We sell pocket toys to gift shops and toy shops, and our range has no walking animal. We want a wind-up walking alligator that children can run on a table without batteries.

1. Volume is 100,000 a year.
2. It must read at once as a friendly alligator, with an open, toothed mouth. One winding makes it walk forward on its feet while its head turns from side to side.
3. A full winding should carry it at least 150 mm over a smooth table and last at least 8 seconds.
4. A child winds it between finger and thumb, with no more than 3 N at the fingertips.
5. At every point of its movement it must fit within 95 mm long, 70 mm wide and 55 mm high, which is the room in our display tray.
6. It weighs no more than 30 g.
7. Whatever a child can grip (winder, head, legs, tail) must stay on under a pull of 70 N held for ten seconds.
8. Children will wind it past the end, hold it still while it runs, twist its head and wag its tail by hand. None of this may break it, and it must walk properly again afterwards.
9. Body, legs and winder have different colours without painting. We want to change the colour of the legs between batches without new tooling.
10. It is used indoors and dry. Nobody will oil, adjust or open it.

The maker is a general toy factory with plastics moulding, metal casting, presswork, painting, printing and assembly lines. It has outside suppliers for springs, wire goods, turned and formed metal, rubber, fasteners, electronics and packaging.

The designer's answer:

**What has to move, and how far**

One spring has to do two jobs: walk the toy and turn its head. I count on six turns of the winder. If the walking mechanism makes 3.5 cycles per turn, that is 21 cycles, so 150 mm asks for about 7 mm per cycle. The hard loads come from the child: 70 N pulls, a twisted head and a forced tail.

The obvious layout cranks the legs. With a leg pivot 16 mm above the floor, 7 mm of step needs about 25° of leg swing. Each moving leg then hangs on a bearing that must also survive 70 N, and the head still needs a linkage of its own. The other layout cuts the animal at the waist and swings the rear body against the chest. All four legs are then fixed, and the waist's motion can be passed on to the head. I take the swinging waist.

Swinging alone would only shuffle. The feet that move backward must carry the weight while the others slide forward. So the crank pushes near the top of the waist spindle, and the spindle's upper socket is oblong, with 0.3 mm of extra length across the body. Each stroke first leans the rear by about one degree, which loads one diagonal pair of feet. I estimate 8 to 9 mm per cycle, to be proved on samples.

**One crank, two swings**

An upright crank stands 8 mm ahead of the waist. For 15° each way its pin runs on a radius of 8 × sin 15° = 2.07 mm, in the slot of a fork that turns with the rear body. The fork carries on forward to a second pin, 14.7 mm from the waist, which works in a slotted lever on the neck post. At mid-stroke this pin is only 2.9 mm from the neck's axis, so 15° at the waist becomes 48° at the head. A direct link with equal arms would turn the head only 15°, which hardly shows on a toy this small.

The spring gives 5 N mm on average, so the crank gets 5/3.5 = 1.4 N mm. At its weakest point, with the crank pin 5.9 mm from the waist, that makes 1.4 × 5.9/2.07 = 4 N mm at the waist, or about 3 after friction. Dragging the toy's whole weight at the feet, 21 mm out, takes 0.21 N × 0.3 × 21 = 1.3 N mm. The rest goes to the head. The neck turns five times as fast as the waist at mid-stroke, so it may drag only about 0.3 N mm. On the last turn it may drag less still: with a bending stiffness of 50 N mm², six turns take 2π × 6 × 50/390 = 4.8 N mm off the spring's full 8, and the 3.2 left allow the neck about 0.1. It therefore gets 0.15 mm of play and silicone grease, and its drag must be measured before release.

**A motor that fits the chest**

A bought clockwork motor would have to suit the chest and would still need a right-angle drive to an upright crank. I make the motor instead, in an acetal case of about 22 × 13.4 × 11.4 mm, with a spring chamber and a gear chamber either side of a partition.

The mainspring is hard strip, 0.1 × 3 mm and about 390 mm long. In a chamber of 5.8 mm radius on an arbor of 2.2 mm, it packs into 19.5 turns wound and 11.9 unwound, so 7.6 turns are there in theory and six are safe to use. Full torque of 8 N mm stresses it to 6 × 8/(3 × 0.1²) = 1,600 MPa, which only hard spring strip takes.

The main gear has 28 crown teeth that drive the crank's pinion of 8, which gives the 3.5. Its 36 spur teeth start a train of 30:1 up to a star wheel and a rocking anchor. A rubbing brake would change with grease and wear. The anchor resists by its inertia, a resistance that rises with speed, so I cast it in zinc. I expect 38 rpm at the winder, hence 6/38 of a minute, or 9.5 seconds.

During winding a nylon pawl clicks over ten saw teeth inside the main gear. The backs of the star's teeth butt on the anchor meanwhile, so the toy stands still.

**What a child does to it**

- Overwinding: the spring's outer turn presses a bump into a recess in the chamber wall. At full wind it pulls out and slips round.
- Holding it still: the motor stalls. A crown tooth then carries at most 8/4.2 = 1.9 N.
- Twisting the head: a greased rubber ring between post and head slips at about 2 N mm. Nothing brings the head back to the middle except the child's hand, and whether a crooked head clears the spikes on the back has to be worked out.
- Wagging the tail: a sprung nose on the spindle jumps out of a notch in the fork at about 9 N mm. With the crank at its worst angle, that puts 9/5.9 × 2.07/1.2 = 2.6 N on a crown tooth, which I estimate bears about 7 N. The sides of the chest's opening stop the waist at about 18°, and ramps on the fork lead the nose home during the next strokes.

**Skin, legs and colours**

At 100,000 a year, steel moulds pay for every plastic piece. Chest and rear body are each an upper and a lower ABS shell, parted where they are widest so that they draw straight, with 1.3 mm walls and 1° of draft. The head is split left and right, which lets its halves close round the neck post. The legs are separate ABS mouldings, so a new colour is only a change of resin. They are cored from the sole to avoid sink marks.

Each leg has a six-sided key, 2.6 mm long, bonded with solvent cement in a seat 1.6 mm thick. That offers 11 × 1.6 = 18 mm² of flank, so 70 N means 4 MPa. The forelegs bond to both chest shells across the seam and the hind legs to both rear shells.

The neck post is acetal, 4 mm across and 3 mm at the ring's groove. A straight pull gives 70/7.1 = 10 MPa there. Its hub sits under the chest's collar and its cap over a shelf in the head.

The knob is red acetal, 5.4 mm across, pressed on a knurled steel shaft of 1.4 mm. Winding takes 8 N mm for the spring and 1.5 for the pawl, so the fingers give 9.5/5.4 = 1.8 N. The shaft is cold headed in steps, which saves turning it from bar. In a straight pull its middle step bears on 1.13 mm² of the arbor, beside the arbor's gate recess. That is 70/1.13 = 62 MPa, only just below acetal's yield of about 65.

I buy the rubber ring (3 × 1) and three 1.7 mm tapping screws. There is no wiring.

**Closing it up**

The arbor goes on the shaft and the spring is wound into its case. Shaft, partition, gears, pawl and gear case follow, all from one side, and three pins are staked. Knob and crank finish the motor. It drops into ribs in the lower chest, followed by spindle and fork. The upper chest comes down with the neck post already in it, held so that the lever finds the fork's pin. Two screws close the chest. The head halves are bonded round the post, the rear shells close on the spindle's tongue with one screw and cement, and the legs are bonded last on a flat jig so that all four feet touch. After that it cannot be opened, which suits a toy that nobody services.

**Check against the brief**

1. Volume: met; every process suits it.
2. Character and action: met in layout, with an open mouth of 14 teeth; the gait is to be tested, and whether children see a friendly alligator.
3. 150 mm and 8 seconds: to be tested. I estimate 170 mm and nearly 10 seconds, if the last turn still drives the neck.
4. Winding force: met, 1.8 N of the 3 allowed.
5. Size: met, within 95 × 70 × 55 mm. It is about 85 mm long when straight, 60 mm wide over the swinging claws and 48 mm high. The knob ends 27 mm from the middle, inside the claws.
6. Mass: met, 21 g estimated against 30.
7. Pull of 70 N: met by calculation for the head pulled straight out, with 10 MPa against acetal's 65. Not shown for the legs: the cement's strength on this ABS must be measured against their 4 MPa. The knob has only 5% in hand at the arbor, and its grip on the knurl is not worked out yet, so its straight pull is to be tested. Missed at the tail's tip, where the waist holds an estimated 35 to 40 N up or down, some 50 N straight back and only about 25 N sideways against its stop. Missed for a sideways pull on the knob: 12 mm outside the chest, 70 × 12/0.27 = 3,100 MPa bends the thin shaft, and whether the knob then stays on must be tried. Off centre, the neck post should hold about 85 N briefly but only 42 N as a lasting load. Skewed pulls on head and legs are to be tested. The misses come from a thin shaft and small pivots in a small animal, and a child can choke on what comes off. Before release, the winding shaft and the waist must be made strong enough for knob and tail to hold 70 N in every direction, and the neck post thicker at its groove if it fails ten seconds off centre. The model still has the weaker shaft and waist.
8. Abuse: each case has its slip or stop; to be tested, above all the waist's return to its notch.
9. Colours: met.
10. No upkeep: met in design, greased for life; wear is to be tested.

design.py (build123d, millimetres) builds the pieces and their assembly, and ends with product, the parts list, where each made piece names the folder of its shop programs. Its other words: bodies: what moves as one, the first standing still; joins: how the copies of a body hold; joints: a tree, each at 0 in the pose drawn; loops: pins that close a linkage; couples: gears, screws, belts and cables; followers: pushed along until they touch; springs: their two ends; order: each copy with the way it comes from, and how far; show: about six seconds of the product at work; along: threaded on before the wire is fixed; pushed: stays until it is moved on; bends: pressed aside as the other moves; in_place: wound, tied or threaded where it sits; yearly: how many are made in a year; spec: the ratings, loads, sizes and flows of such a product; drives: what moves each axis; balances: it walks, flies, swims or balances. Part 1 of 2:

FILE: design.py
"""Wind-up walking alligator: a spring motor in the chest swings the waist and turns the head."""
from bisect import bisect
from functools import cache
from itertools import accumulate
from math import acos, asin, atan2, copysign, cos, degrees, dist, hypot, pi, radians, sin, tan

from build123d import *


# ---------------------------------------------------------------- axes
# The animal faces -y and its left is +x. Chest and motor are sized from the winder's axis.
WINDER_Z = 14.5
WAIST_Y = 8
WAIST_SWING = 15
NECK_Y, NECK_Z, NECK_LEAN = -10, 12.1, 7
NECK_SWING = 48

# ---------------------------------------------------------------- common sizes
WALL = 1.3
RIB = 1.1
DRAFT = 1
PLAY, PIVOT_PLAY, BEARING_PLAY = 0.1, 0.15, 0.1  # endways; across waist and neck; across the motor's bearings
LEAD_IN = 0.2
KNOB_GRIP, HUB_GRIP = 0.06, 0.02  # interference on the shaft, besides the crests of its knurls
PIN_D, PIN_L, PIN_PLAY, PIN_BOSS_D = 1.2, 1.8, 0.14, 3.2  # locating pins
SCREW_D, CHEST_SCREW_L, REAR_SCREW_L, SCREW_HEAD_D, SCREW_HEAD_H = 1.7, 6, 8, 3.2, 1.4
PILOT_D, SCREW_HOLE_D, POST_D, WELL_D, WELL_BOSS_D, WELL_FLOOR = 1.35, 1.9, 3.6, 3.7, 5.6, 1.3
PEG_W, PEG_H, PEG_L, SEAT_WALL = 3.6, 2.8, 2.6, 1.6  # six-sided key of each leg
SPIKE_R, SPIKE_TIP_R, SPIKE_L, SPIKE_LEAN, SPIKE_BLEND = 2.5, 1, 4.6, 15, 0.4

# ---------------------------------------------------------------- chest
SEAM_SLOPE = tan(radians(9))
BREAST_DEPTH, END_FULL = 8.5, 2.4
LOIN_DEPTH, WINDOW_W = 3.8, 6.2  # the round rear end, and its opening, whose sides stop a forced waist
CHEST_ROWS = [  # y, half width, bottom, top, fullness above and below the seam
    (-9.5, 12.3, -9.9, 11.2, 2.7, 2.6),
    (-5.5, 12.3, -10.7, 11.4, 2.7, 2.7),
    (-1.5, 11.6, -11.1, 11.3, 2.6, 2.8),
    (2.5, 10.2, -11, 11, 2.5, 2.8),
    (5.5, 8.9, -10.2, 10.6, 2.4, 2.8),
    (8.4, 7.6, -9.4, 10, 2.3, 2.8),
]
SHOULDER_X, SHOULDER_Y = 11.4, -8.6
CHEST_SPIKES = [(6.3, 3.7, 11.6), (6.7, -2.9, 12.7)]  # tips
BELLY_BANDS = [(-17.7, -1, -20), (-16.4, -4.4, -35), (-13.6, -7.6, -55), (-9.5, -9.9, -75)]  # y, z, slant
BAND_W, BAND_DEPTH, BAND_SPAN = 0.5, 0.15, 17
WINDER_HOLE_D = 2.4
CHEST_SCREW_X, CHEST_SCREW_Y, CHEST_SCREW_Z = 7.7, -12.2, -1.7
CHEST_PIN_X, CHEST_PIN_Y = 9.5, -3.6
CRADLE_Y, CRADLE_X, KEEL_END, CRADLE_TOP = (-8.3, 0), 1.5, 3.2, -3  # ribs under the motor
STAYS, STAY_D = [(-5.7, 0), (3.7, -11.3)], 1.5  # posts that hold the motor down at opposite corners
ROOF_WALL, ROOF_CORNERS = 1, ((-7, -9, 5), (7, -2, 12))  # the back is thinner over the neck's lever
SOCKET_WALL, SOCKET_Z, SOCKET_ROCK = 0.95, 6.7, 0.3
COLLAR_D, COLLAR_TOP_D, COLLAR_FROM, COLLAR_TO = 7.2, 6, -1.6, 2.6  # along the neck

# ---------------------------------------------------------------- rear body, from the waist axis
REAR_ROWS = [  # y, centre, half width, bottom, seam, top, fullness above and below the seam
    (0.8, 0, 10.4, -11.1, -1.2, 11.7, 2.6, 3),
    (3, 0, 12.7, -11.7, -1.2, 12.8, 2.6, 3),
    (7, 0, 13.6, -11.6, -1.2, 14.4, 2.6, 3),
    (13, 0, 11.7, -10.3, -0.7, 16.8, 2.6, 2.8),
    (19, 0, 8.5, -4.3, 3.9, 19.3, 2.6, 2.6),
    (25, -0.2, 5.3, 7.5, 13, 22.4, 2.4, 2.3),
    (31, 0.9, 4, 16.2, 18.7, 24.2, 2.3, 2.2),
    (36, 2.8, 3.2, 18.4, 20.2, 23.9, 2.5, 2.1),
    (39.5, 4.6, 2.1, 18.6, 19.9, 22, 2.1, 2),
]
RIM_Y, RIM_BLEND, TAIL_TIP, TAIL_ROOM_END = 0.9, 0.6, 2.3, 35
REAR_SPIKES = [(6.7, 3.6, 13.8, 0.9), (6.1, 8.2, 16.3, 1), (4.5, 15.9, 19.6, 1), (2.9, 21.8, 22.6, 1)]  # tip and size, in pairs
TAIL_SPIKES = [(-0.6, 28.4, 26.3, -8, 0.9), (2.6, 35.8, 26, 0, 0.75)]  # tip, lean and size
HIP_X, HIP_Y, HIP_TURN = 11.9, 9.5, 15
REAR_SCREW_Y, TAIL_PIN_Y = 12, 28
BULKHEAD_Y, BULKHEAD_T, BULKHEAD_EDGES = (6.2, REAR_SCREW_Y), 0.95, (7.4, 1)  # ribs that tie the hips together, and where the upper ones end
PROP_Y, PROP_W = 8.5, 2  # the rib that bears on the spindle's tongue from above

# ---------------------------------------------------------------- sculpted forms
# Each is blended into those above it over so many mm, or carved out of them where that is negative.
# An egg has a centre, radii, a turn about x, y and z, and a fullness; a horn two ends and their radii.
SKULL_FORMS = {  # the left half, from the neck's seat
    "skull": (1, "egg", (0, 0.9, 10), (9.1, 6.6, 10), (0, 0, 0), 2),
    "brow": (2.5, "egg", (2.9, 0.6, 15.6), (4.4, 4.1, 5.8), (-7, -12, 0), 2.2),
    "cheek": (4.5, "egg", (8.6, -0.7, 5.9), (4, 4.6, 4.9), (0, 11, 5), 2),
    "jowl": (3.5, "horn", (6.6, -1.7, 2.6), (3.6, -11.1, 2.1), 2.8, 2.4),
    "chin": (2.5, "egg", (0, -4, 2.4), (6.5, 8.6, 3.1), (0, 0, 0), 2.2),
    "jaw": (2.5, "egg", (0, -15.2, 2.4), (7, 8.8, 2.9), (-2, 0, 0), 2.5),
    "mouth floor": (-1.5, "egg", (0, -15.6, 6.2), (5.4, 7.2, 2.6), (0, 0, 0), 2.6),
    "throat": (2.2, "egg", (0, -5.5, 6), (5.7, 6.4, 4.2), (0, 0, 0), 3.6),
    "dimple": (-3.5, "egg", (11, -7.2, 6.3), (2.6, 3, 2.4), (0, 0, 0), 2),
    "eye socket": (-2.2, "egg", (3, -5, 17.9), (3.7, 3.7, 3.8), (-25, -8, 22), 2.2),
    "bridge": (-1.6, "egg", (0, -5.5, 16.4), (3.2, 2.6, 2.9), (0, 0, 0), 2.2),
    "muzzle root": (1.6, "egg", (0, -4.6, 9.1), (7.7, 4.2, 4.6), (0, 0, 0), 2.4),
    "mouth corner": (-1.6, "horn", (8.2, -6, 5.6), (7.2, -9.5, 5.1), 1.2, 0.9),
}
SNOUT_FORMS = {
    "muzzle": (1, "egg", (0, -10, 9.7), (7.3, 8.8, 4.4), (-14, 0, 0), 2.4),
    "nose": (3.5, "egg", (0, -17.9, 12.8), (7.8, 5.6, 5.6), (-11, 0, 0), 2.4),
    "palate": (-1.2, "egg", (0, -22.3, 4.8), (20, 12, 5), (-28, 0, 0), 2.5),
    "nostril hood": (2.4, "egg", (4.7, -19, 17.1), (2, 2.5, 2.5), (0, 11, 23), 2.1),
    "first wrinkle": (0.9, "egg", (0, -8.6, 10.3), (7.2, 1.6, 4.2), (8, 0, 0), 2.3),
    "second wrinkle": (0.9, "egg", (0, -11, 11.1), (7.2, 1.5, 4.2), (8, 0, 0), 2.3),
}
HOLLOW_FORMS = {
    "skull": (1, "egg", (0, 1.2, 9.8), (7.5, 4.8, 8.7), (0, 0, 0), 2.1),
    "cheek": (1.5, "horn", (0, -0.2, 5.5), (8.4, -0.6, 5.9), 4.3, 2.7),
    "throat": (2, "egg", (0, -4.6, 4.7), (4.6, 6, 3.7), (0, 0, 0), 2.5),
    "muzzle": (2, "egg", (0, -9, 9.5), (5.8, 9.5, 2.9), (-14, 0, 0), 2.4),
    "nose": (2, "egg", (0, -17.7, 13.4), (6.3, 4.2, 3.5), (-20, 0, 0), 2.4),
}
JAW_HOLLOW = ((-1, -13, 1.6), (6, 8, 0.7), (0, 0, 0))
# Along each spine: y, z, the rise of the way back, and how far the fan of rays is opened from that.
SKULL_SPINE = [
    (1.8, 16.5, 90, 3), (2.2, 16, 90, 50), (2.6, 14.2, 86, 86), (1.2, 8.8, 68, 90), (-3.5, 4.6, 42, 90),
    (-9.5, 2.5, 14, 90), (-15.5, 1.8, 0, 92), (-19, 2, 0, 122), (-20, 2.3, 0, 177),
]
SNOUT_SPINE = [(-4, 8.4, 0, 4), (-5, 8.6, 0, 55), (-8, 9.4, 0, 86), (-13, 11.5, 0, 92), (-17, 13, 0, 100), (-18.2, 13.3, 0, 135), (-18.6, 13.3, 0, 178)]
HOLLOW_SPINE = [(1, 8.5, 0, 3), (0.8, 9, 0, 55), (0, 9, 0, 100), (-2, 7.5, 0, 122), (-7, 7.5, 0, 120), (-13, 11, 0, 100), (-17, 13, 0, 115), (-18, 13.5, 0, 175)]
HEAD_UNDERSIDE = -0.4
EYE = ((2.6, -1.5, 15.6), (3.6, 2.9, 3.9), (-24, -8, 18))
LID, LID_EDGE = ((2.6, -1.6, 17), (3.3, 2.7, 3.2), (-30, -8, 18)), Plane((0, -3.9, 18.2), z_dir=(0, 1, 1.2))
NOSTRIL, NOSTRIL_FLOOR = ((6.1, -21, 16.7), (2.5, 1.6, 1.7), (0, 10, 20)), Plane((5, -21.7, 16.5), z_dir=(0.5, -0.6, 0.8))
BROW_R = 0.9
BROW_ARCH = [  # the rim of the eye's socket: x, y, z, and how far it stands out
    (-0.8, -2.2, 19.1, -0.3), (0.7, -1.1, 20.5, 0.2), (2.7, -0.8, 21, 0.2), (4.8, -1, 20, 0.2), (6.1, -1.6, 17.8, 0.2), (6.7, -2.3, 15.6, 0.1), (6.4, -3.2, 13.6, -0.4),
]
SMILE = ((8, -7.3, 5.2), (2.8, 2.7, 0.75), (12, 0, 0))  # the groove at the mouth's corner
UPPER_TEETH = [(2.8, -22, 8.2), (5.2, -18.8, 6.8), (5.4, -15.5, 6.5)]  # tips
LOWER_TEETH = [(2.4, -22.2, 5.3), (5, -19.9, 5.3), (5.8, -16.7, 5.1), (5.7, -12.9, 5.4)]
UPPER_TOOTH, LOWER_TOOTH = (2.8, 1.75, 0.35), (1.8, 1.5, 0.6)  # length, radii of root and tip
HEAD_PINS = [(1.6, 14.5), (-18, 14)]
FORELEG_FORMS = {  # the left one, from the floor under the winder
    "shoulder": (1, "egg", (13, -9.5, 14.1), (3.1, 5.4, 8.1), (7, -23, -26), 2.7),
    "arm": (2.5, "horn", (13.4, -8.2, 12), (18.7, -12.6, 4.2), 3.6, 4.5),
    "upper fold": (0.9, "egg", (17.6, -12.5, 7.4), (4.3, 2.6, 3.5), (11, -4, 35), 2.2),
    "lower fold": (0.9, "egg", (19.4, -14.3, 5.6), (4.6, 2.4, 3.6), (10, -3, 32), 2.1),
    "paw": (1.1, "egg", (20.7, -15.6, 3.5), (5.8, 5, 3.9), (-9, -10, 30), 2.3),
}
FORELEG_SPINE = [(11.3, -9.5, 19.5), (12.8, -9, 14), (15.8, -10.5, 8.5), (18.8, -13, 4.6), (21.6, -16.8, 3.4)]
FORE_CLAWS = [((18.5, -19.7, 2.6), (19, -24.3, 2.2), 1.9), ((22.4, -19.2, 3.8), (24.7, -23, 2.8), 2.2), ((25.6, -16.4, 4.2), (29.2, -17.8, 4.2), 1.9)]  # root, tip, radius
CLAW_TIP_R, CLAW_BELLY = 0.75, 0.35
FORE_CORE = ((21, -15.9, 0), (13.8, -7.6, 9.8), 2.5, 1.3)
HIND_LEG_FORMS = {  # the left one, from the floor under the waist
    "thigh": (1, "egg", (11.6, 12, 14.9), (4.8, 7, 9.1), (6, -23, 6), 2),
    "shank": (3.5, "horn", (14.2, 13.2, 12.8), (19.1, 17.8, 3.4), 4.2, 3.6),
    "instep": (1.6, "egg", (21.8, 13.8, 4.6), (4.4, 3.4, 3), (12, 0, 25), 2.1),
    "foot": (1.8, "egg", (20.9, 13.9, 2.8), (5, 5, 3.1), (-1, -7, 25), 2.2),
}
HIND_LEG_SPINE = [(9.8, 11.3, 19.5), (12.2, 12, 14.5), (16.2, 15, 9), (19.4, 15.8, 4.6), (21.8, 13, 3.2)]
HIND_CLAWS = [((20, 10.2, 2.8), (21.8, 6.3, 1.4), 1.9), ((23.2, 11.3, 3.8), (25.4, 7.9, 2.2), 1.9), ((24.9, 13.3, 4.7), (28, 10.5, 3.7), 1.8)]
HIND_CORE = ((20.4, 16.7, 0), (13.8, 13.1, 15), 2.4, 1.4)

# ---------------------------------------------------------------- winder
SHAFT_D, SHAFT_POINT = 1.4, 0.15
KNOB_X, KNOB_D, KNOB_L, KNOB_RIBS, KNOB_RIB_DEPTH = -18.7, 5.4, 5.4, 28, 0.22
KNOB_COLLAR_D, KNOB_COLLAR_L, KNOB_END_L, KNOB_END_R, KNOB_BORE_L = 4.1, 1.9, 1.3, 1.3, 6

# ---------------------------------------------------------------- spring motor
# Its pieces are drawn with x, y, z along the product's y, z, x; the crank stands at z = 0.
CASE_R, CASE_WALL, CASE_FRONT, CASE_DRAFT = 6.7, 0.9, -8.7, 0.5
CHAMBER_R, GEAR_ROOM_R = 5.8, 5.9
SPRING_FLOOR, PARTITION_FROM, PARTITION_TO, GEAR_FLOOR = -5.9, -2.7, -1.8, 3.7
CASE_PINS, CASE_PIN_D, CASE_EAR_R = [(4.9, -4.8), (-4.3, 5.4), (-13.6, 4.7)], 1.2, 1.35
STAKE_D, STAKE_H = 1.9, 0.55  # heads of the case's pins
ARBOR_SEAT_D, SHAFT_JOURNAL_D, SHAFT_CONE_L = 1.6, 2.1, 0.25  # steps of the winding shaft
MODULE, PRESSURE_ANGLE, PINION_TEETH, SHIFT, DEDENDUM = 0.3, 20, 8, 0.3, 1.35
BACKLASH, CROWN_BACKLASH, CLOSER = 0.1, 0.05, 0.06  # taken off the wheels' teeth; off the distance of the holes
MAIN_TEETH, FIRST_TEETH, SECOND_TEETH, CROWN_TEETH = 36, 24, 18, 28
TRAIN_ANGLES = (195, 173, 80)  # from each axis to the next
WHEEL_W, STAFF_D, JOURNAL_D, JOURNAL_POINT = 0.8, 1.7, 1, 0.3
FIRST_WHEEL_Z, SECOND_WHEEL_Z, STAR_Z, ANCHOR_Z = -1.6, -0.55, 0.5, 0.7
RELIEF_W, RELIEF_DEPTH, SPIGOT_L = 1.2, 0.25, 0.6  # reliefs and spigots keep the stubs of the gates off running faces
MAIN_GATE, ARBOR_GATE = (4.5, 25), (1.5, -60)  # radius and angle
STAR_TEETH, STAR_R, STAR_ROOT_R, STAR_W = 6, 2.3, 1.15, 1.4
STAR_TIP, STAR_BACK, STAR_FRONT = 5, 6, 26  # degrees from a tooth's leading corner
PALLET_DISTANCE, PALLET_ANGLE, PALLET_NOSE, PALLET_LAND = 3.4, 9, (1.9, 1.3), 0.1
PALLET_FACE_L, PALLET_HEEL, PALLET_ARM_W, PALLET_THROAT, PALLET_BACK, PALLET_TO = 1.55, 0.25, 0.9, 0.8, 0.9, 3.4
VANE_R, VANE_ANGLES = 3.8, (-40, -4)  # the pallet's counterweight
CROWN_FROM, CROWN_TO, MAIN_HUB_D, THRUST_PLAY = 4, 4.75, 3.7, 0.03
RATCHET_TEETH, RATCHET_R, RATCHET_TIP_R, RATCHET_Z = 10, 4.2, 3.9, 2.5
PAWL_HUB_R, PAWL_ARM_R, PAWL_ARM_ANGLE, PAWL_SPOKE_ANGLE = 1.6, 2.7, 105, 28
PAWL_ROOT_T, PAWL_TIP_T = 0.8, 0.6
LUG_W, FOOT_LUG_W, FOOT_LUG = 5, 2.8, (2.1, 3.05)  # bearings of the crank
STRIP_T, STRIP_W, SPRING_BEND_R = 0.1, 3, 0.45
SPRING_HALF_TURNS, EYE_HALF_TURNS, EYE_GRIP = 30, 2, 0.25  # the spring's eye is formed this much tighter in radius than it sits
ARBOR_R, ARBOR_LEAD, HOOK_L, HOOK_ANGLE, NOTCH_W, NOTCH_RAMP = 2.2, 0.35, 0.2, 110, 0.4, 62
BRIDLE_R, BRIDLE_ANGLE, BUMP_ANGLE, BUMP_SPAN, RECESS_R = 5.72, 180, 55, 15, 0.9

# ---------------------------------------------------------------- waist and neck drive
CRANK_Z, CRANK_T, CRANK_WEB_R, CRANK_PIN_D = 6.8, 0.8, 2, 1.8
CRANK_JOURNAL_D, CRANK_JOURNAL_Z, CRANK_FOOT_D = 3.3, 5.1, 1.2
FORK_Z, FORK_T, FORK_W, FORK_STEP, FORK_END = 7.75, 0.8, 4.6, 0.7, 1.15
FORK_TIP_R, FORK_PIN_D, FORK_PIN_L, FORK_PIN_POINT = 1, 1.4, 1.8, 0.35
FORK_ROOT_T, FORK_ROOT_W, FORK_HUB_D, FORK_TAIL_W, RISER = 1.2, 4, 5.2, 3, (3.1, 4.5)
DETENT_R, DETENT_DEPTH, DETENT_PRELOAD, DETENT_LAND, DETENT_RAMP = 6.35, 0.4, 0.06, 0.2, 28
DETENT_FLAT, RAMP_END_T = 12, 0.4  # degrees from the notch to each crest; thickness of a ramp's end
BLADE_Y, BLADE_T, BLADE_GAP = 6.6, 0.8, 1.2
SPINDLE_T, SPINDLE_FRONT, SPINDLE_COLLAR_D, SPINDLE_COLLAR_L = 3.6, 1.05, 4.4, 1
LOWER_PIVOT_D, UPPER_PIVOT_D, PIVOT_L = 2.6, 3.2, 1.6
TONGUE_T, TONGUE_W, TONGUE_FLANGE, TONGUE_FROM, TONGUE_RECESS = 5, 5.4, 1.3, 5.5, 2
NECK_D, NECK_GROOVE_D, NECK_CAP_L, NECK_TAB = 4, 3, 1, (1.8, 2.2, 1.2)
RING_CORD, RING_SQUEEZE, RING_SEAT_L = 1, 0.2, 1.2  # the head's friction ring
LOWER_SHELF, UPPER_SHELF, SHELF_FRONT, NECK_HOLE_D = (2.6, 4.3), (7.5, 9.8), -3.6, 7.3
LEVER_Z, LEVER_T, LEVER_HUB_D, LEVER_HUB_L = -4.1, 1, 5.4, 1.6
LEVER_TIP_W, LEVER_OVERRUN, LEVER_FUNNEL = 3.4, 1.3, 0.3


def polar(r, angle, about=(0, 0)):
    return about[0] + r * cos(radians(angle)), about[1] + r * sin(radians(angle))


def centres(a, b):
    """The holes lie a little close, as the teeth push the wheels apart through their play."""
    return MODULE * (a + b) / 2 - CLOSER


FIRST_AT = polar(centres(MAIN_TEETH, PINION_TEETH), TRAIN_ANGLES[0])
SECOND_AT = polar(centres(FIRST_TEETH, PINION_TEETH), TRAIN_ANGLES[1], FIRST_AT)
STAR_AT = polar(centres(SECOND_TEETH, PINION_TEETH), TRAIN_ANGLES[2], SECOND_AT)
PALLET_AT = polar(PALLET_DISTANCE, PALLET_ANGLE, STAR_AT)
CROWN_ROOT_Z = MODULE * (PINION_TEETH / 2 + SHIFT + DEDENDUM)
SHAFT_END = GEAR_FLOOR + CASE_WALL
SHAFT_START = KNOB_X - KNOB_BORE_L
CRANK_R = WAIST_Y * sin(radians(WAIST_SWING))
TONGUE_Z = PLAY - SOCKET_Z
TONGUE_TOP = TONGUE_Z + TONGUE_T
FORK_HUB_TOP = SOCKET_Z - PLAY
FORK_HUB_Z = FORK_HUB_TOP - FORK_ROOT_T
NECK = Location((0, NECK_Y, NECK_Z), (NECK_LEAN, 0, 0))
NECK_TOP = UPPER_SHELF[1] + PLAY + NECK_CAP_L
LEVER_SPAN = WAIST_Y - (NECK * Pos(0, 0, LEVER_Z + LEVER_T / 2)).position.Y
LEVER_PLAN_ANGLE = atan2(tan(radians(NECK_SWING)), cos(radians(NECK_LEAN)))
FORK_PIN_R = LEVER_SPAN * sin(LEVER_PLAN_ANGLE) / sin(LEVER_PLAN_ANGLE + radians(WAIST_SWING))
LEVER_REACH = FORK_PIN_R * sin(radians(WAIST_SWING)) / sin(radians(NECK_SWING))
SHOULDER = Plane((SHOULDER_X, SHOULDER_Y, -SEAM_SLOPE * SHOULDER_Y), x_dir=(0, 1, -SEAM_SLOPE), z_dir=(1, 0, 0))
HIP = Plane((HIP_X, HIP_Y, REAR_ROWS[0][4]), x_dir=(*polar(1, 90 + HIP_TURN), 0), z_dir=(*polar(1, HIP_TURN), 0))
FAR = 60


# ---------------------------------------------------------------- sculpting
def egg(centre, radii, turn, full):
    """Gives the height of a point over a turned superellipsoid."""
    plane = Plane(Location(centre, turn, Extrinsic.XYZ))
    axes = [(*way, r) for way, r in zip((plane.x_dir, plane.y_dir, plane.z_dir), radii)]

    def height(x, y, z):
        x, y, z = x - centre[0], y - centre[1], z - centre[2]
        level = slope = 1e-12
        for a, b, c, r in axes:
            u = abs(a * x + b * y + c * z) / r
            level += u**full
            slope += (u ** (full - 1) / r) ** 2
        size = level ** (1 / full)
        return (size - 1) * size ** (full - 1) / slope**0.5

    return height


def horn(a, b, ra, rb):
    """Gives the height of a point over a cone with ball ends."""
    length = dist(a, b)
    way = [(q - p) / length for p, q in zip(a, b)]
    lean = tan(asin((rb - ra) / length))

    def height(*point):
        along = sum((p - q) * w for p, q, w in zip(point, a, way))
        across = abs(dist(point, a) ** 2 - along**2) ** 0.5
        foot = min(max(along + lean * across, 0), length)
        return hypot(across, along - foot) - ra - (rb - ra) * foot / length

    return height


def blended(forms):
    """Gives the height of a point over the forms, joined by fillets."""
    steps = [(blend, {"egg": egg, "horn": horn}[kind](*sizes)) for blend, kind, *sizes in forms]

    def height(*point):
        h = FAR
        for blend, form in steps:
            sign, k, g = copysign(1, blend), abs(blend), form(*point)
            h = sign * (min(sign * h, g) - max(1 - abs(sign * h - g) / k, 0) ** 3 * k / 6)
        return h

    return height


def on_skin(height, start, way):
    """Where a ray from inside meets the skin."""
    reach, h = 0, height(*start)
    while h < 0:
        inside, depth = reach, h
        reach += min(max(-h, 0.2), 1.5)
        h = height(*(start + way * reach))
    for _ in range(4):
        middle = inside + (reach - inside) * depth / (depth - h)
        there = height(*(start + way * middle))
        inside, depth, reach, h = (middle, there, reach, h) if there < 0 else (inside, depth, middle, there)
    return start + way * middle


def curve(points, closed=False):
    return Edge.make_spline(points, periodic=closed, parameters=list(range(len(points) + closed)))


def loop(points):
    """A smooth closed section in two halves."""
    half = len(points) // 2
    there, back = ((points[k + 1] - points[k - 1]) / 2 for k in (0, half))
    ways = [(points[: half + 1], [there, back]), (points[half:] + points[:1], [back, there])]
    return Wire([Edge.make_spline(run, ends, parameters=list(range(half + 1)), scale=False) for run, ends in ways])


def flattened(points, normal):
    """The small first or last row of a loft, laid in a plane so that it can be capped."""
    return [p - normal * (p - points[0]).dot(normal) for p in points]


def evenly(row_at, end, count):
    """The stations from 0 to end at which the rows of a loft lie equally far apart."""
    fine = spread(0, end, 2 * count)
    rows = [row_at(t) for t in fine]
    run = [0, *accumulate(sum(map(dist, a, b)) for a, b in zip(rows, rows[1:]))]
    spots = [(min(bisect(run, s), len(run) - 1), s) for s in spread(0, run[-1], count)]
    return [fine[k] - fine[1] * (run[k] - s) / (run[k] - run[k - 1]) for k, s in spots]


def fair(rows):
    """Gives the row at any y, on natural cubic curves through the given rows."""
    ys = [row[0] for row in rows]
    steps = [b - a for a, b in zip(ys, ys[1:])]
    bends = [[0] * len(rows[0]) for _ in rows]
    for _ in range(30):
        for k in range(1, len(rows) - 1):
            p, q = steps[k - 1], steps[k]
            bends[k] = [(6 * ((c - b) / q - (b - a) / p) - p * m - q * n) / (2 * (p + q)) for a, b, c, m, n in zip(*rows[k - 1 : k + 2], bends[k - 1], bends[k + 1])]

    def row_at(y):
        k = sum(y > station for station in ys[1:-1])
        t = (y - ys[k]) / steps[k]
        return [a + (b - a) * t - steps[k] ** 2 * t * (1 - t) * ((2 - t) * m + (1 + t) * n) / 6 for a, b, m, n in zip(rows[k], rows[k + 1], bends[k], bends[k + 1])]

    return row_at


def trunk_section(y, x, half, bottom, seam, top, full_above, full_below):
    """A cross section of chest or rear body, widest at its seam."""
    points = []
    for k in range(40):
        u, v = polar(1, 9 * k - 90)
        high, full = (top - seam, full_above) if v > 0 else (seam - bottom, full_below)
        size = (abs(u) ** full + abs(v) ** full) ** (-1 / full)
        points.append((x + half * u * size, y, seam + high * v * size))
    return points


def trunk(sections):
    return Solid.make_loft([Wire([curve(points, closed=True)]) for points in sections])


def shrunk(row, size):
    y, x, half, bottom, seam, top, *full = row
    return y, x, half * size, seam + (bottom - seam) * size, seam, seam + (top - seam) * size, *full


def spread(a, b, count):
    return [a + (b - a) * k / (count - 1) for k in range(count)]


def ellipsoid(centre, radii, turn):
    ball = Solid.make_sphere(1).transform_geometry(Matrix([[r * (i == k) for i in range(4)] for k, r in enumerate(radii)]))
    return ball.moved(Location(centre, turn, Extrinsic.XYZ))


def point(root, tip, root_r, tip_r, belly=0):
    """A spike, tooth or claw: a blunt cone whose flank may swell."""
    length = dist(root, tip)
    flare = degrees(atan2(root_r - tip_r, length - tip_r)) + 3 * belly / length * 57
    flat, round_r = tip_r / 4, tip_r * 3 / 4
    shoulder = polar(round_r, flare, (flat, length - round_r))
    with BuildPart() as part:
        with BuildSketch(Plane.XZ):
            with BuildLine():
                Polyline((flat, length), (0, length), (0, 0), (root_r, 0))
                if belly:
                    SagittaArc((root_r, 0), shoulder, -belly)
                else:
                    Line((root_r, 0), shoulder)
                RadiusArc(shoulder, (flat, length), -round_r)
            make_face()
        revolve()
    return part.part.moved(Plane(root, z_dir=Vector(tip) - Vector(root)).location)


def spike(x, y, z, lean, size=1):
    root = Vector(x, y, z) - Vector(sin(radians(lean)), 0, cos(radians(lean))) * SPIKE_L * size
    return point(root, (x, y, z), SPIKE_R * size, SPIKE_TIP_R * size, 0.3 * size)


def post(x, y, start, end, d, draft=DRAFT):
    """An upright boss or hole that is d across at start and widens by its draft toward end."""
    length = abs(end - start)
    return Solid.make_cone(d / 2, d / 2 + length * tan(radians(draft)), length, Plane((x, y, start), z_dir=(0, 0, end - start)))


def rod(x, y, start, end, d):
    return Solid.make_cylinder(d / 2, abs(end - start), Plane((x, y, start), z_dir=(0, 0, end - start)))


def pin(x, y, start, end, d, lead=None):
    """A peg or journal with a lead-in at its end."""
    plain = rod(x, y, start, end, d)
    return plain.chamfer(lead or d / 8, None, [plain.edges().sort_by_distance((x, y, end + end - start))[0]])


def bore(start, mouth_at, d, spot=(0, 0), lead=LEAD_IN):
    """A hole with a lead-in at its mouth."""
    funnel = Solid.make_cone(d / 2 + lead, d / 2, lead, Plane((*spot, mouth_at), z_dir=(0, 0, start - mouth_at)))
    return rod(*spot, start, mouth_at, d).fuse(funnel)


def block(lo, hi):
    return Solid.make_box(*(b - a for a, b in zip(lo, hi)), Plane(lo))


def beyond(plane):
    return block((-FAR, -FAR, 0), (FAR, FAR, FAR)).moved(plane.location)


def both_sides(shape):
    return [shape, shape.mirror(Plane.YZ)]


def symmetric(*corners):
    return [*corners, *((-x, y) for x, y in reversed(corners))]


def key_section(plane, more=0):
    w, h = PEG_W / 2 + more, PEG_H / 2 + more
    return plane * Face(Wire.make_polygon([(w, 0), (0.7 * w, h), (-0.7 * w, h), (-w, 0), (-0.7 * w, -h), (0.7 * w, -h)]))


def past_seat(plane):
    """What lies outside a leg's seat, on both sides; the seat is drafted both ways from the seam."""
    rise = FAR / 4 * tan(radians(DRAFT))
    outline = [(0, 0, 0), (0, FAR / 4, -rise), (0, FAR / 4, 5), (0, -FAR / 4, 5), (0, -FAR / 4, -rise)]
    return both_sides(Solid.extrude(Face(Wire.make_polygon(outline)), (FAR / 2, 0, 0)).moved(plane.location * Pos(-FAR / 4, 0, 0)))


def leg_seat(plane):
    """What is cut from a shell for a pair of legs: their seats and the sockets of their keys."""
    return past_seat(plane) + both_sides(Solid.extrude(key_section(plane.offset(1), 0.02), plane.z_dir * -(PEG_L + 1.2)))


# ---------------------------------------------------------------- chest
def rounded_end(row, depth, angle):
    """The row that lies so many degrees from the pole of a round end of the chest."""
    u, v = polar(1, angle)
    size = (u**END_FULL + v**END_FULL) ** (-1 / END_FULL)
    y, x, half, bottom, seam, top, *full = shrunk(row, v * size)
    lift = -SEAM_SLOPE * depth * u * size
    return y + depth * u * size, x, half, bottom + lift, seam + lift, top + lift * (1 - v * size), *full


@cache
def chest_skin(wall=0):
    """The chest, or what lies deeper than wall inside it."""
    row_at = fair([(y, 0, half - wall, bottom + wall, -SEAM_SLOPE * y, top - wall, *full) for y, half, bottom, top, *full in CHEST_ROWS])
    first, last = CHEST_ROWS[0][0], CHEST_ROWS[-1][0]

    def section(t):
        if t < 1:
            return trunk_section(*rounded_end(row_at(first), wall - BREAST_DEPTH, 3 + 87 * t))
        if t > 2:
            return trunk_section(*rounded_end(row_at(last), LOIN_DEPTH - wall, 3 + 87 * (3 - t)))
        return trunk_section(*row_at(first + (last - first) * (t - 1)))

    return trunk(section(t) for t in evenly(section, 3, 50))


SEAM = Plane((0, 0, 0), x_dir=(1, 0, 0), z_dir=(0, SEAM_SLOPE, 1))
CHEST_SCREWS = [(side * CHEST_SCREW_X, CHEST_SCREW_Y) for side in (-1, 1)]
CHEST_PINS = [(side * CHEST_PIN_X, CHEST_PIN_Y) for side in (-1, 1)]


def chest_room(hollow, inner):
    """The hollow of the chest, less the features that stand in it and the pads behind the shoulders."""
    return hollow.cut(*past_seat(SHOULDER.offset(-SEAT_WALL)), *inner)


def chest_openings():
    return [*leg_seat(SHOULDER), Solid.make_cylinder(WINDER_HOLE_D / 2, FAR, Plane((SPRING_FLOOR, 0, 0), x_dir=(0, 0, 1), z_dir=(-1, 0, 0)))]


def window(side):
    """The opening of the upper or lower shell in which the spindle swings."""
    end, mouth = (Pos(0, WAIST_Y + 4, z) * Wire.make_rect(WINDOW_W + more, 8) for z, more in ((side * SOCKET_Z, 0), (-side * 3, 0.3)))
    return Solid.make_loft([end, mouth], ruled=True)


def motor_room():
    """The outside of the motor's case, as the cradle and the stays take it."""
    with BuildPart() as room:
        with BuildSketch(Plane.YZ.offset(PARTITION_FROM - PLAY / 2)):
            add(case_outline(CASE_R))
        extrude(amount=SHAFT_END - PARTITION_FROM + PLAY, taper=CASE_DRAFT)
        with BuildSketch(Plane.YZ.offset(PARTITION_FROM - PLAY / 2)):
            Circle(CASE_R)
        extrude(amount=SPRING_FLOOR - CASE_WALL - PARTITION_FROM, taper=CASE_DRAFT)
    return room.part


def neck_bore():
    return rod(0, 0, LEVER_Z, 2 * COLLAR_TO, NECK_D + PIVOT_PLAY).moved(NECK)


@cache
def make_upper_chest():
    boss_z = CHEST_SCREW_Z + WELL_FLOOR
    pin_z = -SEAM_SLOPE * CHEST_PIN_Y
    inner = [post(x, y, boss_z, FAR / 4, POST_D) for x, y in CHEST_SCREWS] + [post(x, y, -1, FAR / 4, PIN_BOSS_D) for x, y in CHEST_PINS]
    inner += [post(x, y, CHAMBER_R - 1, FAR / 4, STAY_D).cut(motor_room()) for x, y in STAYS]
    inner += [post(0, WAIST_Y, SOCKET_Z, FAR / 4, UPPER_PIVOT_D + SOCKET_ROCK + 2 * SOCKET_WALL)]
    inner += [Solid.make_cone(COLLAR_TOP_D / 2, COLLAR_D / 2, 3, Plane.XY.offset(LEVER_Z + LEVER_HUB_L + PLAY)).moved(NECK)]
    with BuildPart() as part:
        add(chest_skin())
        add([s for tip in CHEST_SPIKES for s in both_sides(spike(*tip, SPIKE_LEAN, 0.9))])
        fillet(part.edges(Select.NEW), SPIKE_BLEND)
        add(Solid.make_cone(COLLAR_D / 2, COLLAR_TOP_D / 2, COLLAR_TO - COLLAR_FROM, Plane.XY.offset(COLLAR_FROM)).moved(NECK))
        add(chest_room(chest_skin(WALL).fuse(chest_skin(ROOF_WALL) & block(*ROOF_CORNERS)), inner), mode=Mode.SUBTRACT)
        split(bisect_by=SEAM)
        add([rod(x, y, boss_z, 3, POST_D - 0.4) for x, y in CHEST_SCREWS])
        add([pin(x, y, pin_z + 1, pin_z - PIN_L, PIN_D) for x, y in CHEST_PINS])
        add([post(x, y, boss_z + CHEST_SCREW_L - 0.5, boss_z, PILOT_D - 0.1, 0.5) for x, y in CHEST_SCREWS], mode=Mode.SUBTRACT)
        add([*chest_openings(), neck_bore(), window(1)], mode=Mode.SUBTRACT)
        # The upper socket is oblong across the body: each stroke leans the rear onto the feet that push.
        for z, lead in ((SOCKET_Z, LEAD_IN), (SOCKET_Z + LEAD_IN, 0), (SOCKET_Z + PIVOT_L + PLAY, 0)):
            with BuildSketch(Plane.XY.offset(z)):
                with Locations((0, WAIST_Y)):
                    SlotCenterToCenter(SOCKET_ROCK, UPPER_PIVOT_D + PIVOT_PLAY + 2 * lead)
        loft(ruled=True, mode=Mode.SUBTRACT)
    return part.part


def cradle():
    """Ribs that take the motor's case from below: two across, one along."""
    ribs = []
    for place, length in [(Pos(0, y), FAR / 2) for y in CRADLE_Y] + [(Pos(CRADLE_X, KEEL_END - FAR / 4) * Rot(0, 0, 90), FAR / 2)]:
        top, foot = (Pos(0, 0, z) * place * Wire.make_rect(length + more, RIB + more) for z, more in ((CRADLE_TOP, -0.1), (-FAR / 4, 0.15)))
        ribs.append(Solid.make_loft([top, foot], ruled=True))
    return [rib.cut(motor_room()) for rib in ribs]


@cache
def make_lower_chest():
    boss_z = CHEST_SCREW_Z + WELL_FLOOR
    pin_z = -SEAM_SLOPE * CHEST_PIN_Y
    inner = [post(x, y, boss_z, -FAR / 4, WELL_BOSS_D) for x, y in CHEST_SCREWS] + [post(x, y, 2, -FAR / 4, PIN_BOSS_D) for x, y in CHEST_PINS]
    inner += [post(0, WAIST_Y, -SOCKET_Z, -FAR / 4, LOWER_PIVOT_D + 2 * SOCKET_WALL), *cradle()]
    bands = [block((-BAND_SPAN / 2, -4, -BAND_W / 2), (BAND_SPAN / 2, 6, BAND_W / 2)).moved(Location((0, y, z), (-slant, 0, 0))) for y, z, slant in BELLY_BANDS]
    with BuildPart() as part:
        add(chest_skin())
        add(chest_room(chest_skin(WALL), inner), mode=Mode.SUBTRACT)
        split(bisect_by=SEAM, keep=Keep.BOTTOM)
        add([band.cut(chest_skin(BAND_DEPTH)) for band in bands], mode=Mode.SUBTRACT)
        add([post(x, y, CHEST_SCREW_Z, -FAR / 4, WELL_D) for x, y in CHEST_SCREWS], mode=Mode.SUBTRACT)
        add([rod(x, y, CHEST_SCREW_Z, boss_z, SCREW_HOLE_D) for x, y in CHEST_SCREWS], mode=Mode.SUBTRACT)
        add([post(x, y, boss_z, FAR / 4, POST_D - 0.2) for x, y in CHEST_SCREWS], mode=Mode.SUBTRACT)
        add([rod(x, y, pin_z + 1, pin_z - PIN_L - 0.3, PIN_D + PIN_PLAY) for x, y in CHEST_PINS], mode=Mode.SUBTRACT)
        add([*chest_openings(), window(-1), bore(-SOCKET_Z - PIVOT_L - PLAY, -SOCKET_Z, LOWER_PIVOT_D + PIVOT_PLAY, (0, WAIST_Y))], mode=Mode.SUBTRACT)
    return part.part


# ---------------------------------------------------------------- rear body
rear_row = fair(REAR_ROWS)


@cache
def rear_skin():
    first, last = REAR_ROWS[0][0], REAR_ROWS[-1][0]

    def section(t):
        if t < 3:
            return trunk_section(*rear_row(first + (last - first) * t / 3))
        tip = sin(radians(84 * (t - 3)))
        return trunk_section(*shrunk(rear_row(last + TAIL_TIP * tip), (1 - tip**3) ** 0.5))

    return trunk(section(t) for t in evenly(section, 4, 64))


@cache
def rear_room():
    rows = []
    for row in REAR_ROWS:
        y, x, half, bottom, seam, top, *full = row
        ahead = rear_row(y + 0.1)
        side, floor, roof = (WALL * hypot(1, (ahead[k] - row[k]) / 0.1) if y > RIM_Y else WALL for k in (2, 3, 5))
        rows.append((y, x, half - side, min(bottom + floor, seam - 0.7), seam, top - roof, *full))
    row_at = fair(rows)

    def section(t):
        return trunk_section(*row_at(RIM_Y - 0.3 + t))

    return trunk(section(t) for t in evenly(section, TAIL_ROOM_END, 44))


def rear_seam():
    return Edge.make_spline([(-FAR / 2, y, rear_row(y)[4]) for y in spread(0, REAR_ROWS[-1][0] + 2 * TAIL_TIP, 24)])


def past_rear_seam(side):
    """All that lies above or below the seam."""
    seam = rear_seam()
    a, b = seam @ 0, seam @ 1
    outline = Wire([seam, *Wire.make_polygon([b, (b.X, b.Y, side * FAR), (a.X, a.Y, side * FAR), a], close=False).edges()])
    return Solid.extrude(Face(outline), (FAR, 0, 0))


def rear_half(side):
    """The skin above or below the seam, with its rim drafted and rounded."""
    with BuildPart() as part:
        add(rear_skin())
        add(past_rear_seam(-side), mode=Mode.SUBTRACT)
        split(bisect_by=Plane((0, RIM_Y, REAR_ROWS[0][4]), z_dir=(0, 1, -side * tan(radians(DRAFT)))))
        fillet(part.faces().sort_by(Axis.Y)[0].edges().sort_by(lambda edge: side * edge.center().Z)[1:], RIM_BLEND)
    return part.part


def rear_hollow(inner):
    """The room of the rear body, less the features that stand in it and the pads behind the hips."""
    return rear_room().cut(*past_seat(HIP.offset(-SEAT_WALL)), *inner)


def bulkhead(y, edge, side):
    """A rib across the rear body, from its free edge up or down to the shell."""
    free, root = (Pos(0, y, edge + side * rise) * Wire.make_rect(FAR, BULKHEAD_T + rise * tan(radians(DRAFT))) for rise in (0, FAR / 3))
    return Solid.make_loft([free, root], ruled=True)


TAIL_PIN = (rear_row(TAIL_PIN_Y)[1], TAIL_PIN_Y)
TAIL_PIN_Z = rear_row(TAIL_PIN_Y)[4]
REAR_SCREW_Z = TONGUE_Z - WELL_FLOOR


@cache
def make_upper_rear():
    recess = TONGUE_TOP - TONGUE_RECESS
    foot, root = (Pos(0, (PROP_Y + REAR_SCREW_Y) / 2, z) * Wire.make_rect(PROP_W + more, REAR_SCREW_Y - PROP_Y + more) for z, more in ((TONGUE_TOP, 0), (FAR / 3, 0.45)))
    prop = post(0, REAR_SCREW_Y, recess, FAR / 2, POST_D, 0.6).fuse(Solid.make_loft([foot, root], ruled=True))
    inner = [prop, post(*TAIL_PIN, 0, FAR / 2, PIN_BOSS_D - 0.9)]
    with BuildPart() as part:
        add(rear_half(1))
        add([spike(rear_row(y)[1] + side * x, y, z, side * SPIKE_LEAN, size) for x, y, z, size in REAR_SPIKES for side in (-1, 1)] + [spike(*tip) for tip in TAIL_SPIKES])
        fillet(part.edges(Select.NEW), SPIKE_BLEND)
        add(rear_hollow(inner + [bulkhead(y, edge, 1) for y, edge in zip(BULKHEAD_Y, BULKHEAD_EDGES)]), mode=Mode.SUBTRACT)
        add(leg_seat(HIP), mode=Mode.SUBTRACT)
        add([prop.split(Plane.XY, Keep.BOTTOM), pin(*TAIL_PIN, TAIL_PIN_Z + 2, TAIL_PIN_Z - PIN_L, PIN_D)])
        add(post(0, REAR_SCREW_Y, REAR_SCREW_Z + REAR_SCREW_L + 0.6, recess, PILOT_D - 0.1, 0.5), mode=Mode.SUBTRACT)
    return part.part


@cache
def make_lower_rear():
    """The spindle's tongue is keyed in the slots of its bulkheads."""
    inner = [post(0, REAR_SCREW_Y, TONGUE_Z, -FAR / 4, WELL_BOSS_D), post(*TAIL_PIN, FAR / 2, 0, PIN_BOSS_D - 0.4)]
    slot = Solid.make_loft([Pos(0, 0, z) * Wire.make_rect(TONGUE_W + more, FAR) for z, more in ((TONGUE_Z, PLAY), (0, 0.7))], ruled=True)
    with BuildPart() as part:
        add(rear_half(-1))
        add(rear_hollow(inner + [bulkhead(y, rear_row(y)[4] - 0.4, -1).cut(slot) for y in BULKHEAD_Y]), mode=Mode.SUBTRACT)
        add(leg_seat(HIP), mode=Mode.SUBTRACT)
        add([post(0, REAR_SCREW_Y, REAR_SCREW_Z, -FAR / 4, WELL_D), rod(0, REAR_SCREW_Y, REAR_SCREW_Z, TONGUE_Z, SCREW_HOLE_D)], mode=Mode.SUBTRACT)
        add(rod(*TAIL_PIN, TAIL_PIN_Z + 2, TAIL_PIN_Z - PIN_L - 0.2, PIN_D + PIN_PLAY), mode=Mode.SUBTRACT)
    return part.part


# ---------------------------------------------------------------- head
def head_skin(forms, spine, count, rays):
    """A left half, lofted through evenly spaced fans of rays from its spine; it runs a little past the middle."""
    height, station = blended(forms.values()), fair([(k, *row) for k, row in enumerate(spine)])

    def fan(t, rays):
        _, y, z, rise, angle = station(t)
        back, out = polar(1, angle)
        return [on_skin(height, Vector(0, y, z), Vector(out * sin(u), back, out * cos(u)).rotate(Axis.X, rise)) for u in spread(-0.2, pi + 0.2, rays)]

    rows = [fan(t, rays) for t in evenly(lambda t: fan(t, 12), len(spine) - 1, count)]
    for end in (0, -1):
        rows[end] = flattened(rows[end], Vector(0, *polar(1, spine[end][2])))
    return Solid.make_loft([Wire([curve(row), Edge.make_line(row[-1], row[0])]) for row in rows])


def across(shape):
    """Lays what is drawn upright with x, y for y, z along the head's x."""
    return shape.moved(Plane.YZ.location)


@cache
def head_room():
    return head_skin(HOLLOW_FORMS, HOLLOW_SPINE, 44, 28).fuse(ellipsoid(*JAW_HOLLOW))


def drafted_bar(front, back, low, high, grow):
    """A bar along the head's x, whose section grows toward the cheek."""
    edge, root = (Pos(x, (front + back) / 2, (low + high) / 2) * Wire.make_rect(back - front + more, high - low + more, Plane.YZ) for x, more in ((-2, -grow / 4), (14, grow)))
    return Solid.make_loft([edge, root], ruled=True)


def brow_arch():
    """A bead that follows the skull over the eye, and fades out beside it."""
    height, inside = blended(SKULL_FORMS.values()), Vector(SKULL_FORMS["brow"][2])
    rays = [((Vector(x, y, z) - inside).normalized(), proud) for x, y, z, proud in BROW_ARCH]
    path = curve([on_skin(height, inside, way) + way * (proud - BROW_R) for way, proud in rays])
    return Solid.sweep(Face(Wire.make_circle(BROW_R, Plane(path @ 0, x_dir=(path % 0).cross(Vector(0, 1, 0)), z_dir=path % 0))), path)

@cache
def head_half():
    """What both halves share, as the left one."""
    lid = ellipsoid(*LID) & beyond(LID_EDGE)
    teeth = [point((x - 0.4, y + 0.6, z + UPPER_TOOTH[0]), (x, y, z), *UPPER_TOOTH[1:]) for x, y, z in UPPER_TEETH]
    teeth += [point((x - 0.2, y + 0.2, z - LOWER_TOOTH[0]), (x, y, z), *LOWER_TOOTH[1:]) for x, y, z in LOWER_TEETH]
    shelves = drafted_bar(SHELF_FRONT, FAR / 6, LOWER_SHELF[0] + PLAY / 2, UPPER_SHELF[1], 0.24).cut(drafted_bar(SHELF_FRONT + RIB, FAR / 4, LOWER_SHELF[1], UPPER_SHELF[0], -0.24))
    bosses = [across(post(y, z, -2, 14, PIN_BOSS_D)) for y, z in HEAD_PINS]
    with BuildPart() as part:
        add(head_skin(SKULL_FORMS, SKULL_SPINE, 100, 80))
        add(head_skin(SNOUT_FORMS, SNOUT_SPINE, 66, 48))
        add(brow_arch())
        add(ellipsoid(*EYE))
        add(lid)
        add([ellipsoid(*NOSTRIL) & beyond(NOSTRIL_FLOOR), ellipsoid(*SMILE), beyond(Plane((0, 0, HEAD_UNDERSIDE), z_dir=(0.02, 0, -1)))], mode=Mode.SUBTRACT)
        add(teeth)
        add(head_room().cut(shelves, *bosses), mode=Mode.SUBTRACT)
        split(bisect_by=Plane.YZ)
        add([rod(0, 0, -2, COLLAR_TO - PLAY, NECK_HOLE_D), rod(0, 0, 0, UPPER_SHELF[0] - 1, NECK_D + PLAY), rod(0, 0, 0, NECK_TOP, NECK_GROOVE_D + PIVOT_PLAY)], mode=Mode.SUBTRACT)
        add(rod(0, 0, UPPER_SHELF[0] - 0.5, UPPER_SHELF[0] + RING_SEAT_L, NECK_GROOVE_D + 2 * (RING_CORD - RING_SQUEEZE)), mode=Mode.SUBTRACT)
    return part.part


@cache
def make_left_head():
    with BuildPart() as part:
        add(head_half())
        add([across(rod(y, z, 0, PIN_L + 0.3, PIN_D + PIN_PLAY)) for y, z in HEAD_PINS], mode=Mode.SUBTRACT)
    return part.part


@cache
def make_right_head():
    with BuildPart() as part:
        add(mirror(head_half(), Plane.YZ, mode=Mode.PRIVATE))
        add([across(pin(y, z, 0, PIN_L, PIN_D)) for y, z in HEAD_PINS])
    return part.part


# ---------------------------------------------------------------- legs
def leg_skin(forms, spine):
    """A leg, lofted through rings of rays from its spine, with a fan of them over each end."""
    height, path = blended(forms.values()), Edge.make_bezier(*spine)
    stations = [(0, fan) for fan in spread(174, 98, 9)] + [(t, 90) for t in spread(0, 1, 48)] + [(1, fan) for fan in spread(84, 6, 14)]
    rings = []
    for t, fan in stations:
        along = path % t
        side = along.cross(Vector(1, 1, 0.6)).normalized()
        on, out = polar(1, fan)
        ways = [along * on + side.rotate(Axis((0, 0, 0), along), 7.5 * k) * out for k in range(48)]
        rings.append([on_skin(height, path @ t, way) for way in ways])
    ends = [flattened(rings[0], path % 0), flattened(rings[-1], path % 1)]
    top, toe = (Wire([curve(ring[:25]), curve(ring[24:] + ring[:1])]) for ring in ends)
    return Solid.make_loft([top, *map(loop, rings[1:-1]), toe])


def leg_core(sole, end, sole_r, end_r):
    """The hollow that a pin leaves from the sole up."""
    return point(Vector(sole) * 1.2 - Vector(end) * 0.2, end, sole_r, end_r)


def leg_face(seat):
    return Plane(Pos(0, 0, WINDER_Z) * seat.location)


def leg(forms, spine, claws, core, seat):
    face = leg_face(seat)
    with BuildPart() as part:
        add(leg_skin(forms, spine))
        add([point(Vector(root) * 1.3 - Vector(tip) * 0.3, tip, r, CLAW_TIP_R, CLAW_BELLY) for root, tip, r in claws])
        split(bisect_by=face)
        split(bisect_by=Plane.XY)
        add(leg_core(*core), mode=Mode.SUBTRACT)
        add(Solid.make_loft([key_section(face).outer_wire(), key_section(face.offset(-PEG_L), -0.03).outer_wire()], ruled=True))
    return part.part


@cache
def make_left_foreleg():
    return leg(FORELEG_FORMS, FORELEG_SPINE, FORE_CLAWS, FORE_CORE, SHOULDER)


@cache
def make_left_hind_leg():
    return leg(HIND_LEG_FORMS, HIND_LEG_SPINE, HIND_CLAWS, HIND_CORE, HIP)


def make_right_foreleg():
    return mirror(make_left_foreleg(), Plane.YZ)


def make_right_hind_leg():
    return mirror(make_left_hind_leg(), Plane.YZ)


# ---------------------------------------------------------------- knob and shaft
def make_knob():
    shoulder, end, r = KNOB_X - KNOB_COLLAR_L, KNOB_X - KNOB_COLLAR_L - KNOB_L, KNOB_D / 2
    with BuildPart() as part:
        for z, crest in ((shoulder, r), (end, r - KNOB_L * tan(radians(DRAFT)))):
            with BuildSketch(Plane.XY.offset(z)):
                with BuildLine():
                    for k in range(KNOB_RIBS):
                        ThreePointArc(*(polar(crest - KNOB_RIB_DEPTH * abs(side), (k + side / 2) * 360 / KNOB_RIBS) for side in (-1, 0, 1)))
                make_face()
        loft(ruled=True)
        with BuildSketch(Plane.XZ):
            Polygon((0, shoulder), (0, end), (r - 0.55, end), (r + 0.1, end + 0.65), (r + 0.1, shoulder - 0.5), (r - 0.4, shoulder), align=None)
        revolve(mode=Mode.INTERSECT)
        add(post(0, 0, KNOB_X, shoulder, KNOB_COLLAR_D))
        with BuildSketch(Plane.XY.offset(end)):
            RegularPolygon(2 * KNOB_END_R + 0.5, 3, rotation=170)
            fillet(vertices(), KNOB_END_R - 0.3)
        extrude(amount=-KNOB_END_L, taper=12)
        fillet(part.faces().sort_by(Axis.Z)[0].edges(), 0.25)
        add(bore(SHAFT_START, KNOB_X, SHAFT_D - KNOB_GRIP), mode=Mode.SUBTRACT)
    return part.part


ARBOR_FROM, ARBOR_TO = SPRING_FLOOR + PLAY, PARTITION_FROM - PLAY
PAWL_Z = RATCHET_Z + PLAY / 2


def shaft_outline():
    """Radius and z along the winding shaft. The arbor's bore clears the knob's knurl, and arbor and pawl stop on the ends of the smooth journal."""
    wire, seat, journal = SHAFT_D / 2, ARBOR_SEAT_D / 2, SHAFT_JOURNAL_D / 2
    return [
        (0, SHAFT_START), (wire - SHAFT_POINT, SHAFT_START), (wire, SHAFT_START + SHAFT_POINT), (wire, ARBOR_FROM), (seat, ARBOR_FROM + SHAFT_CONE_L), (seat, ARBOR_TO),
        (journal, ARBOR_TO), (journal, PAWL_Z), (wire, PAWL_Z), (wire, SHAFT_END - SHAFT_POINT), (wire - SHAFT_POINT, SHAFT_END), (0, SHAFT_END),
    ]


def make_winding_shaft():
    with BuildPart() as part:
        with BuildSketch(Plane.XZ):
            Polygon(*shaft_outline(), align=None)
        revolve()
    return part.part


# ---------------------------------------------------------------- motor case
TRAIN = [FIRST_AT, SECOND_AT, STAR_AT, PALLET_AT]


def case_outline(r):
    with BuildSketch() as outline:
        with Locations((CASE_FRONT / 2, 0)):
            SlotCenterToCenter(-CASE_FRONT, 2 * r)
    return outline.sketch


def ears(pins):
    """A lobe round each pin, run into the case."""
    with BuildSketch() as lobes:
        for x, y in pins:
            with Locations(Location((x, y), degrees(atan2(y, x - min(max(x, CASE_FRONT), 0))))):
                SlotCenterPoint((-0.1, 0), (0, 0), 2 * CASE_EAR_R)
    return lobes.sketch


def lug_notch():
    half = (LUG_W + PLAY) / 2
    return block((-half, 0, PARTITION_TO), (half, CASE_R + 1, half))


def make_gear_case(staked=True):
    """Its pins slide into partition and spring case, lead the journals to their countersunk bearings, and are staked hot."""
    seats = [(x, y, SPRING_FLOOR - CASE_WALL + STAKE_H if x > CASE_FRONT else PARTITION_FROM) for x, y in CASE_PINS]
    stud = STAKE_H * (STAKE_D / CASE_PIN_D) ** 2
    with BuildPart() as part:
        with BuildSketch(Plane.XY.offset(PARTITION_TO)):
            add(case_outline(CASE_R))
            add(ears(CASE_PINS))
        extrude(amount=SHAFT_END - PARTITION_TO, taper=CASE_DRAFT)
        with BuildSketch(Plane.XY.offset(PARTITION_TO)):
            add(case_outline(GEAR_ROOM_R))
            with Locations(CASE_PINS[1]):
                Circle(CASE_PIN_D * 0.75, mode=Mode.SUBTRACT)
        extrude(amount=GEAR_FLOOR - PARTITION_TO, taper=CASE_DRAFT, mode=Mode.SUBTRACT)
        add(lug_notch(), mode=Mode.SUBTRACT)
        add([rod(x, y, PARTITION_TO, z, CASE_PIN_D) for x, y, z in seats])
        add([rod(x, y, z, z - STAKE_H, STAKE_D) if staked else pin(x, y, z, z - stud, CASE_PIN_D) for x, y, z in seats])
        add([bore(SHAFT_END, GEAR_FLOOR, SHAFT_D + BEARING_PLAY)] + [bore(SHAFT_END, GEAR_FLOOR, JOURNAL_D + BEARING_PLAY, spot) for spot in TRAIN], mode=Mode.SUBTRACT)
    return part.part


def make_partition():
    with BuildPart() as part:
        with BuildSketch(Plane.XY.offset(PARTITION_FROM)):
            add(case_outline(CASE_R))
            add(ears(CASE_PINS))
        extrude(amount=PARTITION_TO - PARTITION_FROM)
        add([block((-w / 2, low, PARTITION_FROM), (w / 2, high, w / 2)) for w, low, high in ((FOOT_LUG_W, *FOOT_LUG), (LUG_W, GEAR_ROOM_R, CASE_R))])
        add([bore(PARTITION_FROM, PARTITION_TO, d + BEARING_PLAY, spot) for d, spots in ((JOURNAL_D, TRAIN), (CASE_PIN_D, CASE_PINS)) for spot in spots], mode=Mode.SUBTRACT)
        add([bore(PARTITION_TO, PARTITION_FROM, SHAFT_JOURNAL_D + BEARING_PLAY), *crank_bearings()], mode=Mode.SUBTRACT)
    return part.part


def crank_bearings():
    holes = [bore(*FOOT_LUG, CRANK_FOOT_D + BEARING_PLAY, lead=PLAY), bore(FOOT_LUG[1], CASE_R, CRANK_JOURNAL_D + BEARING_PLAY, lead=PLAY)]
    return [Rot(-90, 0, 0) * hole for hole in holes]


def spring_path():
    """The mainspring's centre line as (radius, degrees), turning left where positive: hook, spiral, and a bridle that presses its bump into the wall. It is drawn half wound."""
    spiral = [(r, -180) for r in spread(EYE_R, BRIDLE_R, SPRING_HALF_TURNS + 1)[:-1]]
    bump = [(SPRING_BEND_R, angle) for angle in (BUMP_ANGLE, -2 * BUMP_ANGLE - BUMP_SPAN, BUMP_ANGLE)]
    return [(SPRING_BEND_R, -HOOK_ANGLE), *spiral, *bump, (BRIDLE_R, -BRIDLE_ANGLE)]


SPRING_Z = (SPRING_FLOOR + PARTITION_FROM) / 2
EYE_R = ARBOR_R + STRIP_T / 2
HOOK_CENTRE = (EYE_R - SPRING_BEND_R, 0)
HOOK_BEND = polar(SPRING_BEND_R, HOOK_ANGLE, HOOK_CENTRE)
SPRING_START = polar(HOOK_L, HOOK_ANGLE + 90, HOOK_BEND)


@cache
def spring_line():
    with BuildLine() as line:
        edge = Line(SPRING_START, HOOK_BEND)
        for r, angle in spring_path():
            edge = JernArc(edge @ 1, edge % 1, r, angle)
    return line.edges()


def make_mainspring():
    """Its eye grips the arbor, so that the hook stays in the notch when the spring is slack."""
    sides = [[], []]
    for edge in spring_line():
        for side, half in zip(sides, (STRIP_T / 2, -STRIP_T / 2)):
            a, m, b = (edge @ t + (edge % t).cross(Vector(0, 0, half)) for t in (0, 0.5, 1))
            side.append(Edge.make_line(a, b) if edge.geom_type == GeomType.LINE else Edge.make_three_point_arc(a, m, b))
    ends = [Edge.make_line(sides[0][k] @ -k, sides[1][k] @ -k) for k in (0, -1)]
    with BuildPart() as part:
        extrude(Face(Wire(sides[0] + sides[1] + ends)).moved(Pos(0, 0, SPRING_Z)), STRIP_W / 2, both=True)
    return part.part
